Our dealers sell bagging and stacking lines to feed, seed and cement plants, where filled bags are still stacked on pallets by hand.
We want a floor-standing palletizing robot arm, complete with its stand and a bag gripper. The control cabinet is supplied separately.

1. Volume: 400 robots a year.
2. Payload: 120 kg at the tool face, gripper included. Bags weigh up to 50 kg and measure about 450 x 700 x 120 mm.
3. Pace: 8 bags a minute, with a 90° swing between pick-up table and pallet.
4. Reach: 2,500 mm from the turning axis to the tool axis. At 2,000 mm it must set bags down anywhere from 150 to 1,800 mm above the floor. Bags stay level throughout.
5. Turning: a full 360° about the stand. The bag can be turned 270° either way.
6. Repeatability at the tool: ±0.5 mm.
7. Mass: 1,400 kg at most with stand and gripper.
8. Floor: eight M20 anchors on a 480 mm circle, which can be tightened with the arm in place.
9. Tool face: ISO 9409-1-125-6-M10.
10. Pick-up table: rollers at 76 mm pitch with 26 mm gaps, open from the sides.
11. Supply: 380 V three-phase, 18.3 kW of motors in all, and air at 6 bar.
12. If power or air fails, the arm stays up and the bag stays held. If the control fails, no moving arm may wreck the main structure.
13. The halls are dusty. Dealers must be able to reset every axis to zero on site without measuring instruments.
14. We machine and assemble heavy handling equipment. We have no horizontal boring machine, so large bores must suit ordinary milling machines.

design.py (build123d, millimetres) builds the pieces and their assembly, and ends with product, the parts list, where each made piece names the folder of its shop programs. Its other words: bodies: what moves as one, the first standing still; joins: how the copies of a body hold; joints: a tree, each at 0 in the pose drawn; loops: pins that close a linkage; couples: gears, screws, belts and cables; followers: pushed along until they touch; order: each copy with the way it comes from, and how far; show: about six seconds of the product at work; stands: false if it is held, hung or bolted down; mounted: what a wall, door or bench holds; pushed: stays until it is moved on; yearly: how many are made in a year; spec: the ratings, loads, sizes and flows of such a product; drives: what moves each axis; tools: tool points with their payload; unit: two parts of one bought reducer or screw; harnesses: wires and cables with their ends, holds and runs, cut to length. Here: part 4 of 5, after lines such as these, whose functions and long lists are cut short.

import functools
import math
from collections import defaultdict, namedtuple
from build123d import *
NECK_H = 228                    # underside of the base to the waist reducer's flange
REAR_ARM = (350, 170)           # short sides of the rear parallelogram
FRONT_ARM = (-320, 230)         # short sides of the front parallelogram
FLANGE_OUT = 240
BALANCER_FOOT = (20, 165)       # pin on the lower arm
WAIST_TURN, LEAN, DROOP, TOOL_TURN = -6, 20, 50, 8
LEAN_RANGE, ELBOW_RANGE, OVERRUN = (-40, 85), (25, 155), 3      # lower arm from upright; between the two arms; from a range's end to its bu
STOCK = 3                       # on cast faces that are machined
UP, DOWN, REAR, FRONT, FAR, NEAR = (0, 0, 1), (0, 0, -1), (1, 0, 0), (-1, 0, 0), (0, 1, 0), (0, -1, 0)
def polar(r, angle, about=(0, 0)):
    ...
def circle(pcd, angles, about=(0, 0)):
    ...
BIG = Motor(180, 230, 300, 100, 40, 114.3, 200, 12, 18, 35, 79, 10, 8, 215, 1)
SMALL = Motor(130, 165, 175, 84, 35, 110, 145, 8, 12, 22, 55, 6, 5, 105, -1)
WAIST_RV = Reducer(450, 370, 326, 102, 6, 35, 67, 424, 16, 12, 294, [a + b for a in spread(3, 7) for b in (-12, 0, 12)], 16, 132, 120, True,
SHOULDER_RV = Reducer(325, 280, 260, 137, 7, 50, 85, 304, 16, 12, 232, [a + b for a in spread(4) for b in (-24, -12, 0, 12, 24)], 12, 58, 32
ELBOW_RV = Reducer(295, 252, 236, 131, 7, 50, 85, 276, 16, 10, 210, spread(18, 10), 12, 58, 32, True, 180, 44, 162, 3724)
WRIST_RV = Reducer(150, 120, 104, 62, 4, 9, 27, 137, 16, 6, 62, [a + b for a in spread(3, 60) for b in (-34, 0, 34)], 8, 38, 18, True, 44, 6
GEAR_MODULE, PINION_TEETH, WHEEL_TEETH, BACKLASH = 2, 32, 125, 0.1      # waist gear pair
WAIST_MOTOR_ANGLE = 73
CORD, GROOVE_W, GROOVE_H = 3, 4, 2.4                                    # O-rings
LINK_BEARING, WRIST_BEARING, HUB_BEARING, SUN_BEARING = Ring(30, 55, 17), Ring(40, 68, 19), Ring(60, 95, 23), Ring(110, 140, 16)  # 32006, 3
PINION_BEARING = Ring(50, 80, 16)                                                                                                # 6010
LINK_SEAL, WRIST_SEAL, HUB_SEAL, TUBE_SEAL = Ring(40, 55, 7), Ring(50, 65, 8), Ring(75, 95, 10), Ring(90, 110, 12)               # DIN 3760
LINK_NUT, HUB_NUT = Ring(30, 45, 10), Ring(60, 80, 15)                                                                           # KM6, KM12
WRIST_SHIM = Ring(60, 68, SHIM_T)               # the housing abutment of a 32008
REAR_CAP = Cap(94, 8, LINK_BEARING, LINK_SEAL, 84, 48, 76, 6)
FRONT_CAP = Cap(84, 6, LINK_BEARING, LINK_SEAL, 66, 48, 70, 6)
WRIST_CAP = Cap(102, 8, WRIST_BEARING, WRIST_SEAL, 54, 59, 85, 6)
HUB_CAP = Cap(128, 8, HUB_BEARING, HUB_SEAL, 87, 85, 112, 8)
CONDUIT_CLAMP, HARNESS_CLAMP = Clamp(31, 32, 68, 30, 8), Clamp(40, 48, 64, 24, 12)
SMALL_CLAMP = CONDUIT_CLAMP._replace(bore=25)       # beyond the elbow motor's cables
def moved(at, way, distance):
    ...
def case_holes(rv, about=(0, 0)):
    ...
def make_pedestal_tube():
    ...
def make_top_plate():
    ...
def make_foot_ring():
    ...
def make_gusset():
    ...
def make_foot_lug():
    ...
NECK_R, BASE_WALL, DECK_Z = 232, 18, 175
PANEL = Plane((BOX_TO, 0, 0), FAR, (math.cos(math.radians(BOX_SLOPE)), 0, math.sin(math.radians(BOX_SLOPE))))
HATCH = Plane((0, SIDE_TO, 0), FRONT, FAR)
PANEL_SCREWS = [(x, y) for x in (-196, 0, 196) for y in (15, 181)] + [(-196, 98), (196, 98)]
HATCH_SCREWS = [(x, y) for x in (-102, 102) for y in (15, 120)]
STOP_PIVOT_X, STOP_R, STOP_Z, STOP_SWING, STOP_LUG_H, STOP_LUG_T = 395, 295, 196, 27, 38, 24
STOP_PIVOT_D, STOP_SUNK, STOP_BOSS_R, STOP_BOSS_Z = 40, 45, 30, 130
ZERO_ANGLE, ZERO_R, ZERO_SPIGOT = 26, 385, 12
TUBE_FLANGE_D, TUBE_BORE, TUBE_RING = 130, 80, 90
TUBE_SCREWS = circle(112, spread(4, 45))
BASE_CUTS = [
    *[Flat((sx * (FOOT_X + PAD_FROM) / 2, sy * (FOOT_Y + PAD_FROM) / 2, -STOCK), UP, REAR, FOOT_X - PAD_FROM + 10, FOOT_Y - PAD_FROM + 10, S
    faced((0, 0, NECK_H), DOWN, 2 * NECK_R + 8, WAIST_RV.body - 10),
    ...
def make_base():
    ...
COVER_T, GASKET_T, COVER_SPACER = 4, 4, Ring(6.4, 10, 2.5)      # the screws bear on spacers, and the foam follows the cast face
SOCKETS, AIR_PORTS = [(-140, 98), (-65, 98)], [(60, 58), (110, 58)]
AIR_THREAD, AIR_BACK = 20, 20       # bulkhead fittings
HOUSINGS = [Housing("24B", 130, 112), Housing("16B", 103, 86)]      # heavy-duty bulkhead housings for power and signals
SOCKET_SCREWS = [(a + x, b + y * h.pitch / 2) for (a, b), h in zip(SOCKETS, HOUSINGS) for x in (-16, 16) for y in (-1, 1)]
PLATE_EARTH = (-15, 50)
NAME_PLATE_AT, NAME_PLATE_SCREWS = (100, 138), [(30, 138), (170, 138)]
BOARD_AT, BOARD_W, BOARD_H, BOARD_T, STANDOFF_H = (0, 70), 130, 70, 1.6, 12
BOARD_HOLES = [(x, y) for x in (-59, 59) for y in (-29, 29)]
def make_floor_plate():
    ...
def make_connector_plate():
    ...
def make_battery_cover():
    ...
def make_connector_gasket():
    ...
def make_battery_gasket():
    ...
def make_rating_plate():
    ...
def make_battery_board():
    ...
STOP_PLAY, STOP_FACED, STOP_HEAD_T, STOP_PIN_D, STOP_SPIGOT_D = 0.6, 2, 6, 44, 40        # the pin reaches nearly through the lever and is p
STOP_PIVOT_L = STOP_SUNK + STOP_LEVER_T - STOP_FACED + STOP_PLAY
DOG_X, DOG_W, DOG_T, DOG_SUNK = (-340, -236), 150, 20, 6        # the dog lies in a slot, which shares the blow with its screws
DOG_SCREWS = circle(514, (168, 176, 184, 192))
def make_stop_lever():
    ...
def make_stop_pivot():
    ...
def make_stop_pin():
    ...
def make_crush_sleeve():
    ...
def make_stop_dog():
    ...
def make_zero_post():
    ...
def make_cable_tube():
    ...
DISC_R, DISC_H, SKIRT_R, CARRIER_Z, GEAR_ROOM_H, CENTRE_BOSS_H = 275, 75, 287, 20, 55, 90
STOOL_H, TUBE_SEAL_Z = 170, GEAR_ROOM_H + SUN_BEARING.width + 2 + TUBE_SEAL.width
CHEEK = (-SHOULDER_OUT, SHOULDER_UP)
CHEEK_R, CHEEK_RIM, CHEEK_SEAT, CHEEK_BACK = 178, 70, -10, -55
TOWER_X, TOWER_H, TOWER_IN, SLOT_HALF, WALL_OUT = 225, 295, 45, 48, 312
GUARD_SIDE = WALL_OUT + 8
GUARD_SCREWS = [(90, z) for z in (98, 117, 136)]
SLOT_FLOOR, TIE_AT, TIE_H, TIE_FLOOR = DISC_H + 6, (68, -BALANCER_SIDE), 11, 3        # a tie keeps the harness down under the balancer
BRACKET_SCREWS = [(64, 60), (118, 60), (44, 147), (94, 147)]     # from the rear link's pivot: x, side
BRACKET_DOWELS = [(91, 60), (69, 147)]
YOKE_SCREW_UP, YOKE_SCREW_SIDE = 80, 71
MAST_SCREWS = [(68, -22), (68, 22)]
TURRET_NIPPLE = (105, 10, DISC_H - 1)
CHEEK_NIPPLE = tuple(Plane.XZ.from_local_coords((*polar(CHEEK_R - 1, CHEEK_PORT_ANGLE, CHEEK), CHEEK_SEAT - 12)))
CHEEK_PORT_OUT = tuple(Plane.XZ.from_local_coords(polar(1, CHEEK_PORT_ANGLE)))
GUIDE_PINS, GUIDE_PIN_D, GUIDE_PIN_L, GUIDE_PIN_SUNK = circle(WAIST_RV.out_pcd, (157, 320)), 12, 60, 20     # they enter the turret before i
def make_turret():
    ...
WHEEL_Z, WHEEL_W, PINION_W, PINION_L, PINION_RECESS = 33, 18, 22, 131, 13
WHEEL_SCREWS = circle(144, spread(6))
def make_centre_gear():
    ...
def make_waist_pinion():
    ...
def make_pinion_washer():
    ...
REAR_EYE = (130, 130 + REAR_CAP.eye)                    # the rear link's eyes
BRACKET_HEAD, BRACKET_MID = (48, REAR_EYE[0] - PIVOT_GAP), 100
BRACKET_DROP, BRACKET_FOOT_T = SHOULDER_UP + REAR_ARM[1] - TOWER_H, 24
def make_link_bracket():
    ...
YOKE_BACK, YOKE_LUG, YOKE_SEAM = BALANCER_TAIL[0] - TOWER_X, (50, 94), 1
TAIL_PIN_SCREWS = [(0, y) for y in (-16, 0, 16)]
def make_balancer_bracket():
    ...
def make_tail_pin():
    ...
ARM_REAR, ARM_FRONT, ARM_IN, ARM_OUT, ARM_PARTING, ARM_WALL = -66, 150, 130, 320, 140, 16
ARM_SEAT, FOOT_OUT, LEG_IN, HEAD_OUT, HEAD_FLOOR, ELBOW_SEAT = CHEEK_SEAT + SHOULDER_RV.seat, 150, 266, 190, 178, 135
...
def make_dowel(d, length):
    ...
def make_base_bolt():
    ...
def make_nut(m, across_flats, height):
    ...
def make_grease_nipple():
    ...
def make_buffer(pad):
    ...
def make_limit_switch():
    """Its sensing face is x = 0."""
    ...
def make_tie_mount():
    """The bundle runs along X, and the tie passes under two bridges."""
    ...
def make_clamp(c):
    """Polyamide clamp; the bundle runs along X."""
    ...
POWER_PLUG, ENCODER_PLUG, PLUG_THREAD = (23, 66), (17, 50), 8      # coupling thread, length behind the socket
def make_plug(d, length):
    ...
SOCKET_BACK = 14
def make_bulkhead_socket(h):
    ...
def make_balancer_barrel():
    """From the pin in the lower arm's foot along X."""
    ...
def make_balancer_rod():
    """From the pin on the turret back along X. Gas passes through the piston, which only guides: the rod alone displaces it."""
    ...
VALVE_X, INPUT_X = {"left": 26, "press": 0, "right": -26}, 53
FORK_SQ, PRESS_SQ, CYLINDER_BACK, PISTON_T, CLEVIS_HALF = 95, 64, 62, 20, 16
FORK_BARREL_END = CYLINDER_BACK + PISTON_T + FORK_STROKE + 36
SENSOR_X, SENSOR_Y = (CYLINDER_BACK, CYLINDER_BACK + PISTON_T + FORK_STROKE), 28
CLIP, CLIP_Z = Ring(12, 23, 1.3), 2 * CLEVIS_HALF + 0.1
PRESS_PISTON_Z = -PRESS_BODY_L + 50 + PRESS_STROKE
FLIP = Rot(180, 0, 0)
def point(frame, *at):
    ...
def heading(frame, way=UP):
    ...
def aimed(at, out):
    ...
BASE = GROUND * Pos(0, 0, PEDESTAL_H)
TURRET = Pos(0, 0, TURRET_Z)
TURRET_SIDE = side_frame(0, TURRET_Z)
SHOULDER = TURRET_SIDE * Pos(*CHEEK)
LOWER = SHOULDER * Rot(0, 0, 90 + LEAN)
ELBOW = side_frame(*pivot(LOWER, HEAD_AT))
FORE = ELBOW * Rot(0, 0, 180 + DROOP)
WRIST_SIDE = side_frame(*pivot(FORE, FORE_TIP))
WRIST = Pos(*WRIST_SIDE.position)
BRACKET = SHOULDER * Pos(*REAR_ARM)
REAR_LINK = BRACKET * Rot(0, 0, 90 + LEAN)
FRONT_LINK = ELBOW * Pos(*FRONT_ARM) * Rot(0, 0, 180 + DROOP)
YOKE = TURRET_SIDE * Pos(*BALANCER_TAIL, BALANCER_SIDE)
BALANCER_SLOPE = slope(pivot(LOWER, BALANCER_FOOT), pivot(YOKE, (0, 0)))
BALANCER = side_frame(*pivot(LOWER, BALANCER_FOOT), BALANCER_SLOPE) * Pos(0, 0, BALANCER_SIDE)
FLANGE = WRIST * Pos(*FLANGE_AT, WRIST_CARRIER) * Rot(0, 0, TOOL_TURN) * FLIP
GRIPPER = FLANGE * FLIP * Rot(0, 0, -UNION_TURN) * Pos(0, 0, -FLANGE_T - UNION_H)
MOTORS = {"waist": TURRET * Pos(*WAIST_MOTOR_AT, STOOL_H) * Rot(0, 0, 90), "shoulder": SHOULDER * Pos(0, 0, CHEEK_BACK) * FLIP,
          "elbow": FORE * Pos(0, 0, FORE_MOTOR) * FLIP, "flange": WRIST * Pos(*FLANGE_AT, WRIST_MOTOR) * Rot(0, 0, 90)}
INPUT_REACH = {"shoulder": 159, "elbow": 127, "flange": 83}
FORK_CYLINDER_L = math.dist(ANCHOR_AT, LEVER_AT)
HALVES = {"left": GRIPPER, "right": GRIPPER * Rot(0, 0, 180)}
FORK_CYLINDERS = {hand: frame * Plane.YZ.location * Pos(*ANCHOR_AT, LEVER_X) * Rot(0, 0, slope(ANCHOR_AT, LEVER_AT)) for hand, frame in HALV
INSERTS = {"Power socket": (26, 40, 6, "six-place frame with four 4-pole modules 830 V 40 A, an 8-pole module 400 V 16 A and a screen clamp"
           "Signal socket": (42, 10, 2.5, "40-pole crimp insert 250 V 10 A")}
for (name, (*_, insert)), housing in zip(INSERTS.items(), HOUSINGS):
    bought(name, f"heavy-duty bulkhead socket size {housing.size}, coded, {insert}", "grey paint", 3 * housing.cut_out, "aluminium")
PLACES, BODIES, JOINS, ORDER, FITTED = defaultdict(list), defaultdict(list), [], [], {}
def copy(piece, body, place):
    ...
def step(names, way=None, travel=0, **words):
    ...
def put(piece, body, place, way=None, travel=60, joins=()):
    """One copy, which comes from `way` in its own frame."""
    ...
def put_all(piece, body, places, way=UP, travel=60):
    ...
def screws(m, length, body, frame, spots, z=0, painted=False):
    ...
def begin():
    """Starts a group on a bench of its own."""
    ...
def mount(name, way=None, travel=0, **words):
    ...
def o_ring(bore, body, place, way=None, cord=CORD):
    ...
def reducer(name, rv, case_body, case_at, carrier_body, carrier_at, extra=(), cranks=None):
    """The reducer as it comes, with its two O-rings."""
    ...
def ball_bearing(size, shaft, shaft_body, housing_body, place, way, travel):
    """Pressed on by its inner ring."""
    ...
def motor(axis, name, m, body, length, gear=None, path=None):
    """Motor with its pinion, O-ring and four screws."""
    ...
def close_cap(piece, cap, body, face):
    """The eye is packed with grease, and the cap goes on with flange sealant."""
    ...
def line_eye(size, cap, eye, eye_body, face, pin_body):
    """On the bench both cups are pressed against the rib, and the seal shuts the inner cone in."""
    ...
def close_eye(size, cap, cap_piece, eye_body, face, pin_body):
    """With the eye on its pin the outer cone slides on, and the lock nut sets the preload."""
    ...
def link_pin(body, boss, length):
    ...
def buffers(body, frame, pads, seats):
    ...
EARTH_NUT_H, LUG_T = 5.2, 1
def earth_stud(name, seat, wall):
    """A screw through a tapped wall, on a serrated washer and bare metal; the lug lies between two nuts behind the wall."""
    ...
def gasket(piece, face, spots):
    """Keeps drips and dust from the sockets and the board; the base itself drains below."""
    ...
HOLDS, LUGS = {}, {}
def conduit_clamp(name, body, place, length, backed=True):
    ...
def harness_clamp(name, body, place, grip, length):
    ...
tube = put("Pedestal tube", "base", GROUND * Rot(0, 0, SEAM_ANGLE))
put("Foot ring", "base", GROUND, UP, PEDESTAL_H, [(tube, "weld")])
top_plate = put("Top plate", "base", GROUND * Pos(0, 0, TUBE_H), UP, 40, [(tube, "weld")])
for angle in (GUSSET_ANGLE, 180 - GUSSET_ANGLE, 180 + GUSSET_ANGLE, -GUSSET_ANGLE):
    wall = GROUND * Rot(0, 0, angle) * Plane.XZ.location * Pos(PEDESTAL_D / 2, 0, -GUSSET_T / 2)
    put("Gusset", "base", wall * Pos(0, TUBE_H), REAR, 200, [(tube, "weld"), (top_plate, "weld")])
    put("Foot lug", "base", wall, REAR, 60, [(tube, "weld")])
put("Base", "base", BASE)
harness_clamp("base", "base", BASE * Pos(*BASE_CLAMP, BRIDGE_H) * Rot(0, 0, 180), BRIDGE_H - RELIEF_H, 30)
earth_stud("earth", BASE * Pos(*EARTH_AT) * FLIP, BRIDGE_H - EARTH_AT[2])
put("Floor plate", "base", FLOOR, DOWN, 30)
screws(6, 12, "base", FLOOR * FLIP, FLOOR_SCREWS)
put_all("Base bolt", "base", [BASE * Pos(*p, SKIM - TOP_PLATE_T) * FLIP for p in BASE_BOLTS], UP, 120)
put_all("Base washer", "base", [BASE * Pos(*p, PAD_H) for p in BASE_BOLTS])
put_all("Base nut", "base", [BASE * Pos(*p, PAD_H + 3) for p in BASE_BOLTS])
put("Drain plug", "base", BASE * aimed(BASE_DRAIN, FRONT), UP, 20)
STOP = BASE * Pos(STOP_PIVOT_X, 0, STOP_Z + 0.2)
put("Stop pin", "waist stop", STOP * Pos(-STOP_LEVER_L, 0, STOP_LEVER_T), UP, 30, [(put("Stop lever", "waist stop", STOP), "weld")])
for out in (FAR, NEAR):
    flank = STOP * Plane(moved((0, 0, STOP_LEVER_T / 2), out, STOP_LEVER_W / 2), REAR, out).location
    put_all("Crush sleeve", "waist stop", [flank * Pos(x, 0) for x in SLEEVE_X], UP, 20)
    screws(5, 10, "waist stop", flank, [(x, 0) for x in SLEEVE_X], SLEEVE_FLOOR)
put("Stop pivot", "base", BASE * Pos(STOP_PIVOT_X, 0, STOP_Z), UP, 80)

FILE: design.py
screws(12, 100, "base", BASE, [(STOP_PIVOT_X, 0)], STOP_Z - STOP_SUNK + STOP_PIVOT_L + STOP_HEAD_T, True)
put("Zero post", "base", BASE * Pos(*polar(ZERO_R, ZERO_ANGLE), STOP_Z), UP, 20, [("Base-1", "press")])

# Waist
o_ring(TUBE_RING, "base", BASE * Pos(0, 0, DECK_Z - GROOVE_H / 2), UP)
put("Cable tube", "base", BASE * Pos(0, 0, DECK_Z), UP, 80)
screws(6, 16, "base", BASE, TUBE_SCREWS, DECK_Z + 8)
WAIST_CASE, WAIST_CARRIER = BASE * Pos(0, 0, NECK_H + WAIST_RV.seat), TURRET * Pos(0, 0, CARRIER_Z)
SUN = WAIST_CARRIER * Rot(0, 0, WAIST_MOTOR_ANGLE)
begin()
reducer("Waist", WAIST_RV, "base", WAIST_CASE, "turret", WAIST_CARRIER, [copy("Waist input gear", "centre gear", SUN)])
put("Centre gear", "centre gear", SUN * Pos(0, 0, SUN_FLANGE), UP)
screws(8, 20, "centre gear", SUN, WHEEL_SCREWS, SUN_FLANGE + WHEEL_W - 8.5)
JOINS.append([ball_bearing("Centre", "Waist input gear-1", "centre gear", "turret", SUN * Pos(0, 0, SUN_BOTTOM), DOWN, 40), "Waist reducer carrier-1", "press"])
put("Centre snap ring", "turret", WAIST_CARRIER * Pos(0, 0, SNAP_Z), DOWN, 20, [("Waist reducer carrier-1", "snap")])
ball_bearing("Centre", "Waist input gear-1", "centre gear", "turret", SUN * Pos(0, 0, GEAR_ROOM_H - CARRIER_Z), UP, 40)       # the turret slides over this one
JOINS.extend([name, "Waist reducer carrier-1", "press"] for name in put_all("Guide pin", "turret", [WAIST_CARRIER * Pos(*p, -GUIDE_PIN_SUNK) for p in GUIDE_PINS], UP, 30))
mount("waist reducer", UP, 220)
screws(12, 50, "base", WAIST_CASE, case_holes(WAIST_RV), -WAIST_RV.front, True)
begin()
put("Tube seal", "turret", TURRET * Pos(0, 0, TUBE_SEAL_Z) * FLIP, UP, 100, [(put("Turret", "turret", TURRET), "press")])
DOG = TURRET * Pos(0, 0, DOG_SUNK - DOG_T)
put("Stop dog", "turret", DOG, DOWN, 30)
screws(16, 45, "turret", DOG * FLIP, DOG_SCREWS, 0, True)
mount("turret", UP, 160)
screws(16, 60, "turret", TURRET, circle(WAIST_RV.out_pcd, WAIST_RV.out_at), DISC_H - 17, True)
put("Grease nipple", "turret", TURRET * Pos(*TURRET_NIPPLE), UP, 20)
put("Grease nipple", "turret", TURRET * aimed(CHEEK_NIPPLE, CHEEK_PORT_OUT), UP, 20)
MAST = TURRET * Pos(MAST_X, 0, CENTRE_BOSS_H)
begin()
put("Cable mast", "turret", MAST)
harness_clamp("mast", "turret", MAST * Plane((0, 0, MAST_CLAMP_H), UP, FRONT).location, MAST_T, 16)
mount("cable mast", path=[[0, 0, 90], [16, 12, 0], [0, 0, 210]])
screws(6, 12, "turret", TURRET, MAST_SCREWS, CENTRE_BOSS_H + MAST_T)
put("Tie mount", "turret", TURRET * Pos(*TIE_AT, SLOT_FLOOR) * Rot(0, 0, 90), UP, 20)
screws(6, 12, "turret", TURRET, [TIE_AT], SLOT_FLOOR + TIE_FLOOR)

# Shoulder
SHOULDER_CASE, SHOULDER_CARRIER = (frame * Pos(0, 0, CHEEK_SEAT) * FLIP for frame in (LOWER, SHOULDER))
SHOULDER_CRANKS = [f"shoulder crank {k}" for k in (1, 2, 3)]
begin()
put("Lower arm", "lower arm", LOWER)
begin()
reducer("Shoulder", SHOULDER_RV, "lower arm", SHOULDER_CASE, "turret", SHOULDER_CARRIER, cranks=SHOULDER_CRANKS)
mount("shoulder reducer", FAR, 100)
screws(12, 55, "lower arm", SHOULDER_CASE, case_holes(SHOULDER_RV), -SHOULDER_RV.front)
buffers("lower arm", LOWER, SHOULDER_PADS, SHOULDER_BUFFERS)
put("Drain plug", "lower arm", LOWER * aimed(HEAD_DRAIN, (*polar(1, HEAD_PORT_ANGLE), 0)) * Pos(0, 0, -1), UP, 20)
put("Drain plug", "lower arm", LOWER * Pos(*ARM_DRAIN), UP, 20)
mount("lower arm", NEAR, 400)
screws(12, 50, "turret", MOTORS["shoulder"], circle(SHOULDER_RV.out_pcd, SHOULDER_RV.out_at), -13, True)
motor("shoulder", "Axis motor", BIG, "turret", 35, "Shoulder input gear")

# Balancer
step([copy("Balancer barrel", "balancer barrel", BALANCER), copy("Balancer rod", "balancer rod", YOKE * Rot(0, 0, BALANCER_SLOPE))], heading(BALANCER, REAR), 760)
put("Foot pin", "lower arm", LOWER * Pos(*BALANCER_FOOT, FOOT_PIN_FACE), UP, 190)
screws(6, 16, "lower arm", LOWER * Pos(*BALANCER_FOOT), FOOT_PIN_SCREWS, FOOT_PIN_FACE + 6)
put("Tail pin", "turret", YOKE, UP, 200)
for half in (YOKE, YOKE * FLIP):
    put("Balancer bracket", "turret", half, UP, 90)
    screws(12, 45, "turret", half * Plane.YZ.location, [(y, YOKE_SCREW_SIDE) for y in (-YOKE_SCREW_UP, YOKE_SCREW_UP)], -10, True)
    screws(6, 25, "turret", half, TAIL_PIN_SCREWS, YOKE_LUG[1] - 9, True)

# Elbow
ELBOW_CASE, ELBOW_CARRIER = FORE * Pos(0, 0, ELBOW_SEAT), LOWER * Pos(*HEAD_AT, ELBOW_SEAT)
begin()
put("Forearm", "forearm", FORE)
begin()
reducer("Elbow", ELBOW_RV, "forearm", ELBOW_CASE, "lower arm", ELBOW_CARRIER)
mount("elbow reducer", NEAR, 80)
screws(10, 50, "forearm", ELBOW_CASE, case_holes(ELBOW_RV), -ELBOW_RV.front, True)
put("Grease nipple", "forearm", FORE * aimed(FORE_NIPPLE, FORE_NIPPLE), UP, 20)
buffers("forearm", FORE, (BUFFER, BUFFER), ELBOW_BUFFERS)
mount("forearm", FAR, 120)
screws(12, 50, "lower arm", LOWER, circle(ELBOW_RV.out_pcd, ELBOW_RV.out_at, HEAD_AT), HEAD_FLOOR + STOCK - 14, True)
motor("elbow", "Axis motor", BIG, "forearm", 35, "Elbow input gear")
put("Stub shaft", "lower arm", LOWER * Pos(*HEAD_AT, HEAD_FLOOR), UP, 160)
screws(10, 25, "lower arm", LOWER, STUB_SCREWS, HEAD_FLOOR + STUB_FLANGE_T - 10, True)

# Linkage: every pin is screwed fast on the bench, and every eye goes on to its pin by a move of its own.
EYES = {"hub": ("bell crank", ELBOW * Pos(0, 0, HUB_FACE), "lower arm"),        # body, sealed face, body of the pin
        "rear low": ("rear link", REAR_LINK * Pos(0, 0, REAR_EYE[0]), "turret"), "rear high": ("rear link", REAR_LINK * Pos(*HEAD_AT, REAR_EYE[1]) * FLIP, "bell crank"),
        "front": ("front link", FRONT_LINK * Pos(0, 0, FRONT_EYE[1]) * FLIP, "bell crank"), "horn": ("wrist", WRIST_SIDE * Pos(*FRONT_ARM, HORN_EYE[1]) * FLIP, "front link")}
begin()
line_eye("Hub", HUB_CAP, put("Bell crank", "bell crank", ELBOW), *EYES["hub"])
for at, boss in ((REAR_ARM, CRANK_REAR_BOSS), (FRONT_ARM, CRANK_FRONT_BOSS)):
    link_pin("bell crank", ELBOW * Pos(*at, boss[0]) * FLIP, 60)
mount("bell crank", NEAR, 140)
close_eye("Hub", HUB_CAP, "Hub cap", *EYES["hub"])
begin()
link = put("Rear link", "rear link", REAR_LINK)
for eye in ("rear low", "rear high"):
    line_eye("Link", REAR_CAP, link, *EYES[eye])
begin()
put("Link bracket", "turret", BRACKET)
link_pin("turret", BRACKET * Pos(0, 0, BRACKET_HEAD[1]), 60)
mount("link bracket", FAR, 80)
close_eye("Link", REAR_CAP, "Rear cap", *EYES["rear low"])
mount("rear link", path=[[0, 70, 0], [300, 0, 0]])
close_eye("Link", REAR_CAP, "Rear cap", *EYES["rear high"])
TOWER = TURRET * Pos(CHEEK[0] + REAR_ARM[0], 0, TOWER_H)
JOINS.extend([name, "Turret-1", "press"] for name in put_all("Bracket dowel", "turret", [TOWER * Pos(x, -s, -10) for x, s in BRACKET_DOWELS], UP, 40))
screws(10, 35, "turret", TOWER, [(x, -s) for x, s in BRACKET_SCREWS], BRACKET_FOOT_T - 4, True)
motor("waist", "Axis motor", BIG, "turret", 35)
begin()
line_eye("Link", FRONT_CAP, put("Front link", "front link", FRONT_LINK), *EYES["front"])
link_pin("front link", FRONT_LINK * Pos(*FORE_TIP, FRONT_BOSS[0]) * FLIP, 40)
mount("front link", path=[[0, 70, 0], [-150, 0, 100]])
close_eye("Link", FRONT_CAP, "Front cap", *EYES["front"])

# Wrist: it goes on to the front link's pin, and swings about this over the forearm's tip.
WRIST_CASE = WRIST * Pos(*FLANGE_AT, WRIST_CARRIER) * FLIP
SWITCH = WRIST * Pos(SWITCH_X, 0, WRIST_MOTOR)
begin()
housing = put("Wrist housing", "wrist", WRIST)
line_eye("Link", FRONT_CAP, housing, *EYES["horn"])
begin()
reducer("Wrist", WRIST_RV, "wrist", WRIST_CASE, "tool", FLANGE)
mount("wrist reducer", DOWN, 60)
screws(6, 30, "wrist", WRIST_CASE, case_holes(WRIST_RV), -WRIST_RV.front, True)
put("Tool flange", "tool", FLANGE, UP, 20)
screws(8, 20, "tool", FLANGE, circle(WRIST_RV.out_pcd, WRIST_RV.out_at), FLANGE_GRIP)
put("Drain plug", "tool", FLANGE * aimed(FLANGE_DRAIN, (*FLANGE_DRAIN[:2], 0)) * Pos(0, 0, -1), UP, 20)
for piece, at in zip(("Grease nipple", "Drain plug"), WRIST_GREASE):
    put(piece, "wrist", WRIST * aimed(at, (at[0] + FLANGE_OUT, at[1], 0)), UP, 20)
put("Limit switch", "wrist", SWITCH, UP, 60)
screws(4, 35, "wrist", SWITCH, SWITCH_SCREWS, SWITCH_W)
mount("wrist", FAR, 70, turn={"at": point(WRIST_SIDE, *FRONT_ARM), "axis": FAR, "angle": 22})
close_eye("Link", FRONT_CAP, "Front cap", *EYES["horn"])
for ear in (WRIST_SIDE, WRIST_SIDE * FLIP):
    shaft, seat = put("Wrist shaft", "forearm", ear, UP, 120), ear * Pos(0, 0, WRIST_SHOULDER)
    put("Wrist seal", "wrist", seat * Pos(0, 0, -13), UP, 70, [(housing, "press")])
    step([cone := copy("Wrist bearing cone", "forearm", seat), copy("Wrist bearing cup", "wrist", seat)], heading(ear), 100)
    JOINS.append([cone, shaft, "press"])
screws(12, 220, "forearm", WRIST_SIDE, [(0, 0)], SHAFT_END)
put("Tie nut", "forearm", WRIST_SIDE * FLIP * Pos(0, 0, SHAFT_END), UP, 30)
for ear in (WRIST_SIDE, WRIST_SIDE * FLIP):
    put("Wrist shim", "wrist", ear * Pos(0, 0, SHAFT_END), UP, 40)
    close_cap("Wrist cap", WRIST_CAP, "wrist", ear * Pos(0, 0, EAR_IN))
motor("flange", "Wrist motor", SMALL, "wrist", 25, "Wrist input gear", [[0, 0, 60], [0, 8, 0], [0, 0, 45]])      # it steps aside to pass the horn's cap

# Holders of the harness
GUARD = TURRET_SIDE * Pos(0, 0, GUARD_SIDE)
for name, at in zip(("arm low", "arm high"), ARM_CLAMPS):
    conduit_clamp(name, "lower arm", LOWER * Pos(*at, ARM_OUT), 25)
put("Crank plate", "bell crank", ELBOW * Pos(0, 0, CRANK_OUT), UP, 30)
screws(6, 20, "bell crank", ELBOW, CRANK_PLATE_SCREWS, CRANK_OUT + CRANK_PLATE_T)
conduit_clamp("crank", "bell crank", ELBOW * Pos(*CRANK_CLAMP[0], CRANK_OUT + CRANK_PLATE_T) * Rot(0, 0, CRANK_CLAMP[1]), 16, False)
for name, (at, angle) in zip(("fore high", "fore low"), FORE_CLAMPS):
    conduit_clamp(name, "forearm", FORE * Pos(*at, -FORE_HALF) * Rot(0, 0, angle) * FLIP, 20)
conduit_clamp("wrist", "wrist", WRIST_SIDE * Pos(*WRIST_CLAMP, -WRIST_PAD) * Rot(0, 180, 0), 20, False)
ENDS = {}
for axis, (name, k, m, body) in FITTED.items():
    for kind, socket, pins, (size, length), mouth in zip(("Power", "Encoder"), ("stator", "encoder"), (6, 7), (POWER_PLUG, ENCODER_PLUG), motor_sockets(m)):
        at = MOTORS[axis] * aimed(mouth, (0, m.hand, 0))
        ENDS[f"{axis} {kind.lower()}"] = {"on": f"{name} {socket}-{k}", "drawn": put(f"{kind} plug", body, at, UP, 15), "by": f"M{size} {pins}", "at": point(at, 0, 0, length), "out": heading(at),
                                          "keyed": "colour ring"}
put("Guard plate", "turret", GUARD, UP, 60)
screws(6, 16, "turret", GUARD, GUARD_SCREWS, GUARD_T)

# Connector plate and battery cover
PANEL_FACE, HATCH_FACE = (BASE * face.location * Pos(0, 0, COVER_SPACER.width + COVER_T) for face in (PANEL, HATCH))
BOARD = HATCH_FACE * Pos(*BOARD_AT, -STANDOFF_H) * Rot(0, 180, 0)
gasket("Connector gasket", BASE * PANEL.location, PANEL_SCREWS)
begin()
cover = put("Connector plate", "base", PANEL_FACE * Pos(0, 0, -COVER_T))
for name, at in zip(INSERTS, SOCKETS):
    put(name, "base", PANEL_FACE * Pos(*at), UP, 30)
screws(4, 8, "base", PANEL_FACE, SOCKET_SCREWS, 4)
earth_stud("plate earth", PANEL_FACE * Pos(*PLATE_EARTH), COVER_T)
put("Rating plate", "base", PANEL_FACE, UP, 10)
screws(4, 6, "base", PANEL_FACE, NAME_PLATE_SCREWS, 1)
for at in AIR_PORTS:
    put("Air bulkhead", "base", PANEL_FACE * Pos(*at), UP, 30)
    put("Bulkhead nut", "base", PANEL_FACE * Pos(*at, -COVER_T) * FLIP, UP, 30)
mount("connector plate", heading(PANEL_FACE), 60)
screws(6, 16, "base", PANEL_FACE, PANEL_SCREWS, 0, True)
gasket("Battery gasket", BASE * HATCH.location, HATCH_SCREWS)
begin()
cover = put("Battery cover", "base", HATCH_FACE * Pos(0, 0, -COVER_T))

JOINS.extend([name, cover, "press"] for name in put_all("Standoff", "base", [BOARD * Pos(*p, -STANDOFF_H) for p in BOARD_HOLES], DOWN, 20))
put("Battery board", "base", BOARD, UP, 20)
screws(3, 6, "base", BOARD, BOARD_HOLES, BOARD_T)
mount("battery cover", heading(HATCH_FACE), 60)
screws(6, 16, "base", HATCH_FACE, HATCH_SCREWS, 0, True)

# Gripper
STAY = WRIST * STAY_FACE.location
JOINS.extend([name, housing, "press"] for name in put_all("Stay dowel", "wrist", [STAY * Pos(*p, STAY_T - STAY_DOWEL_L) for p in STAY_DOWELS], UP, 20))
put("Torque stay", "wrist", STAY, UP, 20)
screws(8, 20, "wrist", STAY, STAY_SCREWS, STAY_T)
put("Dowel", "tool", FLANGE * Pos(*FLANGE_DOWEL, FLANGE_T - 10), UP, 20, [("Tool flange-1", "press")])
STATOR = Pos(*GRIPPER.position) * Rot(0, 0, 90)
step([copy("Union rotor", "tool", GRIPPER), copy("Union stator", "wrist", STATOR)], DOWN, 60)
screws(10, 35, "tool", GRIPPER * Pos(0, 0, UNION_H - UNION_GRIP) * FLIP, [(x, -y) for x, y in UNION_SCREWS])
begin()
put("Dowel", "tool", GRIPPER * Pos(*MOUNT_DOWEL, -10), UP, 20, [(put("Mounting plate", "tool", GRIPPER), "press")])
step([copy("Press cylinder barrel", "tool", GRIPPER * Pos(0, 0, -MOUNT_T)), copy("Press cylinder rod", "press", GRIPPER * Pos(0, 0, -MOUNT_T))], DOWN, 20)
screws(8, 25, "tool", GRIPPER, PRESS_MOUNT)
blocks = put_all("Rail block", "tool", [GRIPPER * Pos(0, y, -MOUNT_T) for y in (-BLOCK_Y, BLOCK_Y)], DOWN, 20)
screws(8, 30, "tool", GRIPPER, BLOCK_SCREWS, MOUNT_RIM)
VALVES = GRIPPER * Plane((0, -BLOCK_Y - BLOCK_T / 2, -MOUNT_T - VALVE_DROP), REAR, NEAR).location
put("Valve block", "tool", VALVES, UP, 20)
screws(5, 25, "tool", VALVES, [(x, 0) for x in (-VALVE_SCREW_X, VALVE_SCREW_X)], 14)
mount("gripper head", DOWN, 60)
screws(10, 30, "tool", GRIPPER * FLIP, FLANGE_SCREWS, MOUNT_T)
rails = put_all("Rail", "tool", [GRIPPER * Pos(x, 0, RAIL_Z) for x in (-RAIL_X, RAIL_X)], FAR, RAIL_L)
screws(8, 40, "tool", GRIPPER * FLIP, [(x, y) for x in (-PINCH_X, PINCH_X) for y in (-BLOCK_Y, BLOCK_Y)], MOUNT_T + BLOCK_H)
for hand, half in HALVES.items():
    fork, beam = f"{hand} fork", half * Pos(0, FORK_Y, BEAM_Z)
    axle = beam * Pos(0, 0, -HANGER_DROP)
    blocks.append(put("Rail block", "tool", half * Pos(0, FORK_Y, RAIL_Z - BLOCK_BORE_Z) * FLIP, NEAR, 200))
    screws(8, 40, "tool", half, [(x, FORK_Y) for x in (-PINCH_X, PINCH_X)], RAIL_Z - BLOCK_BORE_Z + BLOCK_H)
    JOINS.extend([name, blocks[-1], "press"] for name in put_all("Beam dowel", "tool", [beam * Pos(x, 0, (BEAM_T - BEAM_DOWEL_L) / 2) for x in BLOCK_DOWEL_X], DOWN, 20))
    put("Side beam", "tool", beam, DOWN, 20)
    screws(8, 40, "tool", beam * FLIP, [(x, 0) for x in BLOCK_SCREW_X], BEAM_T / 2)
    anchor = beam * Plane((-LEVER_X, -BEAM_W / 2, 0), REAR, NEAR).location
    put("Cylinder foot", "tool", anchor, UP, 20)
    screws(8, 25, "tool", anchor, [(x, 0) for x in (-ANCHOR_SCREW_X, ANCHOR_SCREW_X)], ANCHOR_T)
    begin()     # the fork is MAG welded in a jig
    shaft = put("Fork shaft", fork, axle)
    put("Fork lever", fork, axle * Plane.YZ.location * Pos(0, 0, LEVER_X - SWING_T / 2), UP, 220, [(shaft, "weld")])
    arms = [put("Swing arm", fork, axle * Plane.YZ.location * Pos(0, 0, x), way, 60, [(shaft, "weld")]) for x, way in ((SWING_X, UP), (-SWING_X - SWING_T, DOWN))]
    bar = put("Finger bar", fork, axle * Pos(0, *BAR_AT), REAR, BAR_L + 20, [(arm, "weld") for arm in arms])
    JOINS.extend([name, bar, "weld"] for name in put_all("Finger", fork, [axle * Pos(x, BAR_AT[0], BAR_AT[1] + BAR_W / 2 + 4) for x in FINGER_X], DOWN, 50))
    mount(fork, DOWN, 60)
    for turned_round in (0, 180):
        hanger = beam * Rot(0, 0, turned_round) * Plane.YZ.location * Pos(0, 0, BEAM_L / 2)
        begin()
        put("Fork bush", "tool", hanger * Pos(0, -HANGER_DROP), DOWN, 30, [(put("Hanger", "tool", hanger), "press")])
        mount(f"hanger {len(PLACES['Hanger'])}", heading(hanger), 40)
        screws(8, 30, "tool", hanger, [(x, 0) for x in (-HANGER_SCREW_Y, HANGER_SCREW_Y)], HANGER_T)
JOINS.extend([clamp, rail, "clamp"] for clamp in blocks for rail in rails)
for hand, at in FORK_CYLINDERS.items():
    step([copy("Fork cylinder barrel", f"{hand} barrel", at), copy("Fork cylinder rod", f"{hand} rod", at)], path=[heading(at, (0, -20, 0)), heading(at, (10, -20, 0)), heading(at, (0, 0, 260))])
    for body, x in ((f"{hand} barrel", 0), (f"{hand} rod", FORK_CYLINDER_L)):
        pin = put("Clevis pin", body, at * Pos(x, 0, -CLEVIS_HALF), DOWN, 40)
        put("Clevis clip", body, at * Pos(x, 0, CLIP_Z - CLEVIS_HALF) * Rot(0, 0, 90), FRONT, 25, [(pin, "snap")])
for k, x in enumerate((-RAIL_X, RAIL_X), 1):
    for out in (FAR, NEAR):
        put("Rail plug", "tool", GRIPPER * aimed(moved((x, 0, RAIL_Z), out, RAIL_L / 2), out), UP, 20, [(f"Rail-{k}", "press")])
put("Press plate", "press", GRIPPER * Pos(0, 0, PRESS_Z), DOWN, 40)
screws(6, 16, "press", GRIPPER * FLIP, PRESS_SCREWS, PRESS_T - PRESS_Z)

# ---------------------------------------------------------------- wiring
# The cabinet holds the breakers, the four servo drives, the brake relays and the stop circuit, which cuts the drives and lets the brakes fall in. It is left out.
# X1: 380 V from each drive (14.8 A rated and 37 A at peak; 5.4 A for the flange) with the motor's earth on a 40 A module each (1 to 16), and 24 V 1.2 A from a relay
#     for each brake (17 to 24). The frame's leading earth terminals (25, 26) go to the studs of the base and the connector plate.
#     The motor cables' screens are clamped all round, on the frame and in the plugs.
# X2: 5 V 0.15 A, an RS-485 pair and a screen from each drive for its encoder; 24 V 0.15 A, the valves' switched 24 V and IO-Link for the gripper's valve island,
#     which reports both forks open or shut; 24 V 0.05 A for the limit switch, whose two outputs lie in the stop circuit.
# Battery board: 3.6 V 0.1 mA for each encoder's turn counter. It joins the third pair of the encoder's cable in twin-wire crimp contacts of X2.
# Air: two 10 x 7 lines feed the valve island side by side, 1,080 Nl/min at 1 bar of loss; both forks' stroke takes 5.6 Nl and has its full pressure within 0.4 s.
#     A regulator in the island feeds the press plate. With no current the forks stay as they are, and the check valves hold the bag if the air fails.
AXES = ("waist", "shoulder", "elbow", "flange")
PHASE_PINS, BRAKE_PINS = ("1", "2", "6", "3"), ("4", "5")       # M23 power insert 5 + PE: U, V, W and the leading earth contact in the third place; brake + and -
M8_COLOURS = ("brown", "white", "blue", "black")
VALVE_NETS, LIMIT_NETS = ("Y 24V", "Y VALVES", "Y 0V", "Y LINK"), ("S 24V", "S OUT1", "S 0V", "S OUT2")


def m8_cores(nets, amps, first=0):
    return [[net, str(first + pin), str(pin), colour, amps] for pin, (net, colour) in enumerate(zip(nets, M8_COLOURS), 1)]


def terminal(on, by, frame, at, out, **words):
    return {"on": on, "by": by, "at": point(frame, *at), "out": heading(frame, out), **words}


def radial(on, by, frame, r, angle, z):
    return terminal(on, by, frame * Rot(0, 0, angle), (r, 0, z), REAR)


def breakout(frame, at, along):
    return {"at": point(frame, *at), "along": heading(frame, along)}


def via(frame, *points):
    return [point(frame, *p) for p in points]


def run(start, length, points, stop, cover=None):
    way = [start, length, *points, stop]
    return {"via": way, "cover": cover} if cover else way


def hose(name, d, bore, a, b, length, *points):
    return {"name": name, "ends": {"a": a, "b": b}, "runs": [run("a", length, via(GRIPPER, *points), "b")], "cables": [{"kind": f"white PU hose {d}x{bore}", "d": d, "from": "a", "to": "b"}]}


UNION_FRAME, PORT_ANGLE, JACKET = Pos(*GRIPPER.position), 200, "white sleeve"      # a woven jacket covers the bundle outside the castings
for k, (socket, port, (name, (contacts, amps, mm2, _))) in enumerate(zip(SOCKETS, AIR_PORTS, INSERTS.items()), 1):
    ENDS[f"X{k}"] = terminal("Connector plate-1", f"heavy-duty {contacts}", PANEL_FACE, (*socket, -SOCKET_BACK), DOWN, drawn=f"{name}-1", amps=amps, mm2=mm2, keyed="coding pins")
    ENDS[f"air in {k}"] = terminal(f"Air bulkhead-{k}", "fitting", PANEL_FACE, (*port, -AIR_BACK), DOWN)
    ENDS[f"air out {k}"] = radial("Union stator-1", "fitting", UNION_FRAME, UNION_OD / 2, PORT_ANGLE + 10 * (-1) ** k, UNION_PORT_Z)
ENDS |= {"valves": radial("Union stator-1", "M8 4", UNION_FRAME, UNION_OD / 2, PORT_ANGLE, UNION_PORT_Z), "battery": {"board": "Battery board-1", "ref": "J1"},
         "limit": terminal("Limit switch-1", "M8 4", SWITCH, (9 - SWITCH_L, 0, SWITCH_W), UP, keyed="colour ring")}
for (name, (nut, lug)), out in zip(LUGS.items(), (REAR, NEAR)):
    ENDS[name] = terminal(nut, "ring M6", lug, (0, 0, 0), out, row=heading(lug))
HOLDS["slot"] = {"tie": "Tie mount-1", **breakout(TURRET, (*TIE_AT, SLOT_FLOOR + TIE_H + 16), NEAR)}
HOLDS |= {"guard": {"tie": "Guard plate-1", **breakout(GUARD, (*GUARD_CLAMP, -19), FRONT)}, "union": breakout(UNION_FRAME * Rot(0, 0, PORT_ANGLE), (195, 0, 100), (-0.4, 0, -0.9))}
WIRES, CABLES = [["PE", f"X1.{pin}", f"{name}.1", "4 mm2 green-yellow"] for pin, name in enumerate(LUGS, 25)], []
for k, axis in enumerate(AXES):
    mm2, d, amps = (1.5, 10, 5.4) if axis == "flange" else (4, 13.5, 14.8)
    phases = ((f"U{k + 1}", "brown", amps), (f"V{k + 1}", "black", amps), (f"W{k + 1}", "grey", amps), ("PE", "green-yellow", 0))
    brake = [[f"BRAKE{k + 1}{pole}", str(16 + 2 * k + pin), BRAKE_PINS[pin - 1], f"{colour} 0.5 mm2", 1.2] for pin, (pole, colour) in enumerate((("+", "red"), ("-", "blue")), 1)]
    CABLES.append({"kind": f"4x{mm2} white screened robot cable 0.6/1 kV with screened brake pair", "d": d, "from": "X1", "to": f"{axis} power",
                   "cores": [[net, str(4 * k + pin), PHASE_PINS[pin - 1], colour, load] for pin, (net, colour, load) in enumerate(phases, 1)] + brake})
    cores = [(f"E{k + 1} {net}", colour, load) for net, colour, load in (("5V", "red", 0.15), ("0V", "black", 0.15), ("SD+", "blue", 0.02), ("SD-", "white", 0.02), ("SCREEN", "grey", 0))]
    cores += [(f"BAT{k + 1}", "brown", 0.001), ("GND", "green", 0.001)]
    CABLES.append({"kind": "3x2x0.34 white twisted screened robot cable", "d": 6.5, "from": "X2", "to": f"{axis} encoder",
                   "cores": [[net, str(7 * k + pin), str(pin), colour, load] for pin, (net, colour, load) in enumerate(cores, 1)]})
CABLES += [{"kind": "4x2x0.25 twisted screened cable", "d": 6.5, "from": "battery", "to": "X2",
            "cores": [[net, str(2 * k + pin), str(7 * k + 5 + pin), colour, 0.001] for k in range(len(AXES)) for pin, (net, colour) in enumerate(((f"BAT{k + 1}", "red"), ("GND", "black")), 1)]},
           {"kind": "4x0.34 screened robot cable", "d": 5.6, "from": "X2", "to": "valves", "cores": m8_cores(VALVE_NETS, 0.15, 28)},
           {"kind": "4x0.25 screened robot cable", "d": 5, "from": "X2", "to": "limit", "cores": m8_cores(LIMIT_NETS, 0.05, 32)},
           *[{"kind": "white PU hose 10x7", "d": 10, "from": f"air in {k}", "to": f"air out {k}"} for k in (1, 2)]]
RUNS = [
    run("X1", 245, via(BASE, (390, -130, 100), (345, -85, 125), (300, -62, 95)), "base", "ties"), run("X2", 240, [], "base", "ties"), run("air in 1", 270, [], "base"), run("air in 2", 310, [], "base"),
    run("X1", 300, via(BASE, (375, -110, 70), (355, -30, 55), (320, 15, 50)), "earth"), run("X1", 235, via(BASE, (385, -100, 120), (400, -40, 120)), "plate earth"),
    run("battery", 640, via(BASE, (70, 190, 75), (200, 110, 80), (320, 40, 110), (360, -45, 115)), "X2"),
    # The waist's twist is shared by a loose coil that lies on the base's floor plate and rises along the axis
    run("base", 1520, via(BASE, (120, -130, 60), (0, -195, 45), (-130, -165, 42), (-205, -40, 42), (-170, 110, 42), (-60, 195, 42), (70, 190, 42), (145, 105, 42), (115, 25, 55),
                          (30, 0, 115), (0, 0, 200), (0, 0, 300)), "mast"),
    run("mast", 520, via(TURRET, (-10, 15, 235), (-65, 70, 305), (-130, 120, 345), (-150, 200, 375)), "waist power"),
    run("mast", 570, via(TURRET, (5, 15, 260), (-30, 30, 400), (-70, 110, 470), (-85, 195, 488)), "waist encoder"),
    run("mast", 560, via(TURRET, (0, 20, 215), (-20, 65, 250), (-75, 110, 215), (-95, 165, 125), (-130, 245, 125)), "shoulder power"),
    run("mast", 595, via(TURRET, (-5, 10, 225), (-55, 35, 235), (-75, 120, 200), (-105, 270, 160), (-165, 360, 195)), "shoulder encoder"),
    run("mast", 325, via(TURRET, (5, -20, 200), (20, -70, 222), (38, -120, 185), (52, -160, 128)), "slot", "braid"), run("slot", 142, [], "guard", "braid"),
    run("guard", 810, via(TURRET, (-125, -308, 110), (-255, -360, 74), (-345, -362, 89), (-384, -362, 149), (-380, -360, 288)), "arm low", JACKET),
    run("arm low", 622, [], "arm high", JACKET),
    run("arm high", 770, via(ELBOW, (-17, -213, 362), (-182, -101, 365), (-266, 14, 365), (-266, 132, 345)), "crank", JACKET),
    run("crank", 1000, via(ELBOW, (-120, 330, 250), (-117, 360, 100), (-177, 330, -40), (-227, 229, -110), (-215, 20, -110)), "fore high", JACKET),
    run("fore high", 520, via(FORE, (315, -20, -118), (345, -15, -190), (285, -65, -245), (195, -160, -245), (130, -160, -245)), "elbow power"),
    run("fore high", 560, via(FORE, (315, -15, -125), (325, -15, -215), (240, -60, -310), (150, -120, -350), (98, -118, -350)), "elbow encoder"),
    run("fore high", 545, [], "fore low", JACKET),
    run("fore low", 715, via(WRIST, (235, 120, 290), (242, 135, 120), (178, 145, 28), (45, 160, 10)), "wrist", JACKET),
    run("wrist", 405, via(WRIST, (-190, 160, 15), (-200, 160, 70), (-150, 165, 100), (-85, 160, 92), (-70, 110, 86)), "flange power", JACKET),
    run("wrist", 450, via(WRIST, (-195, 170, 15), (-205, 175, 80), (-140, 175, 130), (-85, 150, 160), (-95, 90, 172)), "flange encoder", JACKET),
    run("wrist", 395, via(WRIST, (-185, 155, 15), (-190, 145, 75), (-140, 110, 125), (-115, 50, 125)), "limit", JACKET),
    run("wrist", 500, via(WRIST, (-250, 160, 10), (-350, 105, 45), (-405, 10, 35), (-425, -55, -25)), "union", JACKET),
    run("union", 140, [], "air out 1"), run("union", 140, [], "air out 2"), run("union", 110, [], "valves"),
]
HARNESSES = [
    {"name": "Arm", "after": ENDS["flange encoder"]["drawn"], "ends": ENDS, "holds": HOLDS, "runs": RUNS, "wires": WIRES, "cables": CABLES},
    {"name": "Valve lead", "ends": {"a": radial("Union rotor-1", "M8 4", GRIPPER, FLANGE_D / 2, -90, UNION_OUTLET_Z), "b": terminal("Valve block-1", "lead", VALVES, (0, 17, 28), FAR)},
     "runs": [run("a", 95, [], "b")],
     "cables": [{"kind": "4x0.34 white cable", "d": 5, "from": "a", "to": "b", "cores": m8_cores(VALVE_NETS, 0.15)}]},
    *[hose(f"Supply {k}", 10, 7, radial("Union rotor-1", "fitting", GRIPPER, FLANGE_D / 2, -90 + 50 * sign, UNION_OUTLET_Z),
           terminal("Valve block-1", "fitting", VALVES, (68 * sign, 8, 7), (sign, 0, 0)), 215, (118 * sign, -98, 2), (132 * sign, -145, -15)) for k, sign in enumerate((1, -1), 1)],
]
for chamber, valve_z, press_z, barrel_x, lengths in (("out", 19, -115, 48, (235, 195, 430)), ("back", 30, -170, FORK_BARREL_END - 18, (320, 220, 325))):
    for (name, x), length in zip(VALVE_X.items(), lengths):
        if name == "press":
            port, points = terminal("Press cylinder barrel-1", "fitting", GRIPPER, (0, -PRESS_SQ / 2, press_z), NEAR), [(0, -150, press_z)]
        else:
            port = terminal(BODIES[f"{name} barrel"][0], "fitting", FORK_CYLINDERS[name], (barrel_x, 0, -FORK_SQ / 2), DOWN)
            points = [(1.6 * x, -150, -120)]
        size = (6, 4) if name == "press" else (8, 5.5)
        HARNESSES.append(hose(f"{name.capitalize()} {chamber}", *size, terminal("Valve block-1", "fitting", VALVES, (x, -17, valve_z), NEAR), port, length, *points))
for (hand, at), sign, length in zip(FORK_CYLINDERS.items(), (1, -1), (185, 305)):
    ends = {"a": terminal("Valve block-1", "M8 4", VALVES, (INPUT_X * sign, -2, 27), (sign, 0, 0), keyed="colour ring"),
            "b": terminal(BODIES[f"{hand} barrel"][0], "lead", at, (sum(SENSOR_X) / 2 - 40 * sign, SENSOR_Y, -FORK_SQ / 2 - 14), DOWN)}
    HARNESSES.append({"name": f"{hand.capitalize()} sensor", "ends": ends, "runs": [run("a", length, via(GRIPPER, (135 * sign, -165, -60)), "b")],
                      "cables": [{"kind": "4x0.14 white robot cable", "d": 3.5, "from": "a", "to": "b", "cores": m8_cores(("Y 24V", f"{hand.upper()} OPEN", "Y 0V", f"{hand.upper()} SHUT"), 0.02)}]})


# ---------------------------------------------------------------- motion
def hinge(name, on, moves, frame, at=(0, 0, 0), **words):
    return {"name": name, "type": "hinge", "on": on, "moves": moves, "at": point(frame, *at), "axis": heading(frame), **words}


def slide(name, on, moves, frame, way, **words):
    return {"name": name, "type": "slide", "on": on, "moves": moves, "at": point(frame, 0, 0, 0), "axis": heading(frame, way), **words}


def loop(a, b, frame, at=(0, 0, 0)):
    return {"between": [a, b], "at": point(frame, *at), "axis": heading(frame)}


# The controller also keeps the forearm within DROOP_RANGE, short of the front link's dead points, and the gripper clear of the robot;
# 3 degrees past that range the wrist's limit switch opens the stop circuit. From full speed the drives then stop the loaded arm in 10 degrees and the brakes alone in 15;
# the front link has 18 left to the lower arm's head and 20 to its upper dead point. Each range is listed by itself
ELBOW_ANGLE = 90 + LEAN - DROOP
JOINTS = [
    hinge("waist", "base", "turret", WAIST_CARRIER, range=[-180 - WAIST_TURN, 180 - WAIST_TURN]),
    hinge("shoulder", "turret", "lower arm", SHOULDER, (0, 0, ARM_SEAT), range=[end - LEAN for end in LEAN_RANGE], after={"elbow": -5}),
    hinge("elbow", "lower arm", "forearm", ELBOW, (0, 0, FORE_SEAT), range=[ELBOW_ANGLE - end for end in ELBOW_RANGE[::-1]], after={"shoulder": 28}),
    hinge("wrist pivot", "forearm", "wrist", WRIST_SIDE),
    hinge("flange", "wrist", "tool", FLANGE * FLIP, range=[-360 - TOOL_TURN, 360 - TOOL_TURN]),
    hinge("crank pivot", "lower arm", "bell crank", ELBOW, (0, 0, CRANK_MID)),
    hinge("rear link pivot", "turret", "rear link", BRACKET, (0, 0, REAR_LINK_MID)),
    hinge("front link pivot", "bell crank", "front link", FRONT_LINK, (0, 0, FRONT_LINK_MID)),
    hinge("balancer pivot", "lower arm", "balancer barrel", BALANCER),
    slide("balancer stroke", "balancer barrel", "balancer rod", BALANCER, REAR, range=[-150, 17]),
    hinge("waist stop", "base", "waist stop", STOP, range=[-STOP_SWING, STOP_SWING]),
    hinge("centre gear", "turret", "centre gear", SUN),
    *[hinge(f"{axis} rotor", body, f"{axis} rotor", MOTORS[axis]) for axis, body in (("waist", "turret"), ("shoulder", "turret"), ("elbow", "forearm"), ("flange", "wrist"))],
    *[hinge(crank, "turret", crank, SHOULDER_CARRIER, (*p, -SHOULDER_RV.length / 2)) for crank, p in zip(SHOULDER_CRANKS, crank_circle(SHOULDER_RV))],
    slide("press", "tool", "press", GRIPPER * Pos(0, 0, PRESS_PISTON_Z), DOWN, range=[0, PRESS_STROKE]),
]
LOOPS = [loop("rear link", "bell crank", ELBOW, (*REAR_ARM, REAR_LINK_MID)), loop("front link", "wrist", WRIST_SIDE, (*FRONT_ARM, sum(HORN_EYE) / 2)), loop("balancer rod", "turret", YOKE)]

for hand, half in HALVES.items():
    JOINTS += [hinge(f"{hand} fork", "tool", f"{hand} fork", half * Pos(0, FORK_Y, BEAM_Z - HANGER_DROP) * Plane.YZ.location),
               hinge(f"{hand} cylinder", "tool", f"{hand} barrel", FORK_CYLINDERS[hand]),
               slide(f"{hand} stroke", f"{hand} barrel", f"{hand} rod", FORK_CYLINDERS[hand], REAR, range=[0, FORK_STROKE])]
    LOOPS.append(loop(f"{hand} rod", f"{hand} fork", FORK_CYLINDERS[hand], (FORK_CYLINDER_L, 0, 0)))

# The waist's and the shoulder's motors stand on their reducers' carriers, which takes 1 off the catalogue's ratio.
SUN_RATIO, SHOULDER_RATIO = WAIST_RV.ratio - 1, SHOULDER_RV.ratio - 1
WAIST_RATIO = SUN_RATIO * WHEEL_TEETH / PINION_TEETH


def servo(axis, torque, ratio, limit, speed):
    """Rated motor torque through gearing of 80% efficiency, up to the reducer's rating; the peak is 2.5 times that."""
    name, k, _, _ = FITTED[axis]
    rated = min(round(0.8 * torque * ratio, -1), limit)
    return {"joint": axis, "by": [f"{name} stator-{k}", f"{name} rotor-{k}"], "rated": rated, "peak": 2.5 * rated, "speed": speed, "brake": True}


def cylinder(joint, name, k, bore, rods, bar):
    """Rated is its pull, and peak its push."""
    newtons = lambda *less: round(bar / 10 * math.pi / 4 * (bore ** 2 - sum(d ** 2 for d in less)))
    return {"joint": joint, "by": [f"{name} cylinder barrel-{k}", f"{name} cylinder rod-{k}"], "rated": newtons(*rods), "peak": newtons(), "speed": 300}


OVER_CONVEYOR, OVER_PALLET = {"waist": 0, "flange": 0}, {"waist": 95, "flange": 90}


def forks(stroke):
    return {"left stroke": stroke, "right stroke": stroke}


def placed(name, shape):
    return [place * shape for place in PLACES[name]]


if __name__ == "__main__":
    assembly = Compound(children=[
        *placed("Pedestal tube", make_pedestal_tube()),  # Pedestal tube
        *placed("Foot ring", make_foot_ring()),  # Foot ring
        *placed("Top plate", make_top_plate()),  # Top plate
        *placed("Gusset", make_gusset()),  # Gusset
        *placed("Foot lug", make_foot_lug()),  # Foot lug
        *placed("Base", make_base()),  # Base
        *placed("Floor plate", make_floor_plate()),  # Floor plate
        *placed("Stop lever", make_stop_lever()),  # Stop lever
        *placed("Stop pin", make_stop_pin()),  # Stop pin
        *placed("Crush sleeve", make_crush_sleeve()),  # Crush sleeve
        *placed("Stop pivot", make_stop_pivot()),  # Stop pivot
        *placed("Zero post", make_zero_post()),  # Zero post
        *placed("Cable tube", make_cable_tube()),  # Cable tube
        *placed("Centre gear", make_centre_gear()),  # Centre gear
        *placed("Turret", make_turret()),  # Turret
        *placed("Stop dog", make_stop_dog()),  # Stop dog
        *placed("Cable mast", make_cable_mast()),  # Cable mast
        *placed("Lower arm", make_lower_arm()),  # Lower arm
        *placed("Foot pin", make_foot_pin()),  # Foot pin
        *placed("Tail pin", make_tail_pin()),  # Tail pin
        *placed("Balancer bracket", make_balancer_bracket()),  # Balancer bracket
        *placed("Forearm", make_forearm()),  # Forearm
        *placed("Stub shaft", make_stub_shaft()),  # Stub shaft
        *placed("Wrist housing", make_wrist_housing()),  # Wrist housing
        *placed("Tool flange", make_tool_flange()),  # Tool flange
        *placed("Link pin", make_link_pin()),  # Link pin
        *placed("Front cap", make_front_cap()),  # Front cap
        *placed("Wrist shaft", make_wrist_shaft()),  # Wrist shaft
        *placed("Wrist cap", make_wrist_cap()),  # Wrist cap
        *placed("Link bracket", make_link_bracket()),  # Link bracket
        *placed("Rear link", make_rear_link()),  # Rear link
        *placed("Rear cap", make_rear_cap()),  # Rear cap
        *placed("Waist pinion", make_waist_pinion()),  # Waist pinion
        *placed("Pinion washer", make_pinion_washer()),  # Pinion washer
        *placed("Front link", make_front_link()),  # Front link
        *placed("Bell crank", make_bell_crank()),  # Bell crank
        *placed("Hub cap", make_hub_cap()),  # Hub cap
        *placed("Clamp plate", make_clamp_plate()),  # Clamp plate
        *placed("Crank plate", make_crank_plate()),  # Crank plate
        *placed("Guard plate", make_guard_plate()),  # Guard plate
        *placed("Connector gasket", make_connector_gasket()),  # Connector gasket
        *placed("Connector plate", make_connector_plate()),  # Connector plate
        *placed("Rating plate", make_rating_plate()),  # Rating plate
        *placed("Battery gasket", make_battery_gasket()),  # Battery gasket
        *placed("Battery cover", make_battery_cover()),  # Battery cover
        *placed("Battery board", make_battery_board()),  # Battery board
        *placed("Torque stay", make_torque_stay()),  # Torque stay
        *placed("Mounting plate", make_mounting_plate()),  # Mounting plate
        *placed("Rail block", make_rail_block()),  # Rail block
        *placed("Rail", make_rail()),  # Rail
        *placed("Side beam", make_side_beam()),  # Side beam
        *placed("Fork shaft", make_fork_shaft()),  # Fork shaft
        *placed("Fork lever", make_fork_lever()),  # Fork lever
        *placed("Swing arm", make_swing_arm()),  # Swing arm
        *placed("Finger bar", make_finger_bar()),  # Finger bar
        *placed("Finger", make_finger()),  # Finger
        *placed("Hanger", make_hanger()),  # Hanger
        *placed("Press plate", make_press_plate()),  # Press plate
        *placed("Harness clamp", make_clamp(HARNESS_CLAMP)),  # Harness clamp
        *placed("Tie mount", make_tie_mount()),  # Tie mount
        *placed("Earth lock washer", ring(11, 6.4, 0, 1)),  # Earth lock washer
        *placed("Earth screw", make_screw(6, 30)),  # Earth screw
        *placed("Earth nut", make_nut(6, 10, EARTH_NUT_H)),  # Earth nut
        *placed("Base bolt", make_base_bolt()),  # Base bolt
        *placed("Base washer", ring(37, 21, 0, 3)),  # Base washer
        *placed("Base nut", make_nut(20, 30, 18)),  # Base nut
        *placed("Drain plug", make_drain_plug()),  # Drain plug
        *placed("Waist input gear", make_sun_gear()),  # Waist input gear
        *placed("Waist reducer case", make_reducer_case(WAIST_RV)),  # Waist reducer case
        *placed("Waist reducer carrier", make_reducer_carrier(WAIST_RV)),  # Waist reducer carrier
        *placed("Waist crankshaft", make_crankshaft(WAIST_RV)),  # Waist crankshaft
        *placed("Waist cycloidal disc", make_cycloidal_disc(WAIST_RV)),  # Waist cycloidal disc
        *placed("Centre bearing inner ring", make_ball_race(SUN_BEARING, False)),  # Centre bearing inner ring
        *placed("Centre bearing outer ring", make_ball_race(SUN_BEARING, True)),  # Centre bearing outer ring
        *placed("Centre snap ring", make_snap_ring()),  # Centre snap ring
        *placed("Guide pin", make_dowel(GUIDE_PIN_D, GUIDE_PIN_L)),  # Guide pin
        *placed("Pinion bearing inner ring", make_ball_race(PINION_BEARING, False)),  # Pinion bearing inner ring
        *placed("Pinion bearing outer ring", make_ball_race(PINION_BEARING, True)),  # Pinion bearing outer ring
        *placed("Tube seal", make_seal(TUBE_SEAL)),  # Tube seal
        *placed("Grease nipple", make_grease_nipple()),  # Grease nipple
        *placed("Shoulder reducer case", make_reducer_case(SHOULDER_RV)),  # Shoulder reducer case
        *placed("Shoulder reducer carrier", make_reducer_carrier(SHOULDER_RV)),  # Shoulder reducer carrier
        *placed("Shoulder crankshaft", make_crankshaft(SHOULDER_RV)),  # Shoulder crankshaft
        *placed("Shoulder cycloidal disc", make_cycloidal_disc(SHOULDER_RV)),  # Shoulder cycloidal disc
        *placed("Buffer", make_buffer(BUFFER)),  # Buffer
        *placed("Forward buffer", make_buffer(FORWARD_BUFFER)),  # Forward buffer
        *placed("Axis motor stator", make_motor_stator(BIG)),  # Axis motor stator
        *placed("Axis motor brake", make_motor_brake(BIG)),  # Axis motor brake
        *placed("Axis motor encoder", make_motor_encoder(BIG)),  # Axis motor encoder
        *placed("Axis motor rotor", make_motor_rotor(BIG)),  # Axis motor rotor
        *placed("Shoulder input gear", make_input_gear(SHOULDER_RV, BIG, INPUT_REACH["shoulder"])),  # Shoulder input gear
        *placed("Balancer barrel", make_balancer_barrel()),  # Balancer barrel
        *placed("Balancer rod", make_balancer_rod()),  # Balancer rod
        *placed("Elbow reducer case", make_reducer_case(ELBOW_RV)),  # Elbow reducer case
        *placed("Elbow reducer carrier", make_reducer_carrier(ELBOW_RV)),  # Elbow reducer carrier
        *placed("Elbow crankshaft", make_crankshaft(ELBOW_RV)),  # Elbow crankshaft
        *placed("Elbow cycloidal disc", make_cycloidal_disc(ELBOW_RV)),  # Elbow cycloidal disc
        *placed("Elbow input gear", make_input_gear(ELBOW_RV, BIG, INPUT_REACH["elbow"])),  # Elbow input gear
        *placed("Wrist reducer case", make_reducer_case(WRIST_RV)),  # Wrist reducer case
        *placed("Wrist reducer carrier", make_reducer_carrier(WRIST_RV)),  # Wrist reducer carrier
        *placed("Wrist crankshaft", make_crankshaft(WRIST_RV)),  # Wrist crankshaft
        *placed("Wrist cycloidal disc", make_cycloidal_disc(WRIST_RV)),  # Wrist cycloidal disc
        *placed("Link seal", make_seal(LINK_SEAL)),  # Link seal
        *placed("Link bearing cone", make_cone(LINK_BEARING)),  # Link bearing cone
        *placed("Link bearing cup", make_cup(LINK_BEARING)),  # Link bearing cup
        *placed("Link lock nut", make_lock_nut(LINK_NUT)),  # Link lock nut
        *placed("Wrist seal", make_seal(WRIST_SEAL)),  # Wrist seal
        *placed("Wrist bearing cone", make_cone(WRIST_BEARING)),  # Wrist bearing cone
        *placed("Wrist bearing cup", make_cup(WRIST_BEARING)),  # Wrist bearing cup
        *placed("Wrist shim", make_shim(WRIST_SHIM)),  # Wrist shim
        *placed("Dowel", make_dowel(10, 20)),  # Dowel
        *placed("Bracket dowel", make_dowel(10, 35)),  # Bracket dowel
        *placed("Stay dowel", make_dowel(STAY_DOWEL_D, STAY_DOWEL_L)),  # Stay dowel
        *placed("Beam dowel", make_dowel(BEAM_DOWEL_D, BEAM_DOWEL_L)),  # Beam dowel
        *placed("Tie nut", make_nut(12, 18, 10.8)),  # Tie nut
        *placed("Limit switch", make_limit_switch()),  # Limit switch
        *placed("Hub seal", make_seal(HUB_SEAL)),  # Hub seal
        *placed("Hub bearing cone", make_cone(HUB_BEARING)),  # Hub bearing cone
        *placed("Hub bearing cup", make_cup(HUB_BEARING)),  # Hub bearing cup
        *placed("Hub lock nut", make_lock_nut(HUB_NUT)),  # Hub lock nut
        *placed("Wrist motor stator", make_motor_stator(SMALL)),  # Wrist motor stator
        *placed("Wrist motor brake", make_motor_brake(SMALL)),  # Wrist motor brake
        *placed("Wrist motor encoder", make_motor_encoder(SMALL)),  # Wrist motor encoder
        *placed("Wrist motor rotor", make_motor_rotor(SMALL)),  # Wrist motor rotor
        *placed("Wrist input gear", make_input_gear(WRIST_RV, SMALL, INPUT_REACH["flange"])),  # Wrist input gear
        *placed("Conduit clamp", make_clamp(CONDUIT_CLAMP)),  # Conduit clamp
        *placed("Small conduit clamp", make_clamp(SMALL_CLAMP)),  # Small conduit clamp
        *placed("Power plug", make_plug(*POWER_PLUG)),  # Power plug
        *placed("Encoder plug", make_plug(*ENCODER_PLUG)),  # Encoder plug
        *placed("Cover spacer", ring(COVER_SPACER.od, COVER_SPACER.bore, 0, COVER_SPACER.width)),  # Cover spacer
        *placed("Power socket", make_bulkhead_socket(HOUSINGS[0])),  # Power socket
        *placed("Signal socket", make_bulkhead_socket(HOUSINGS[1])),  # Signal socket
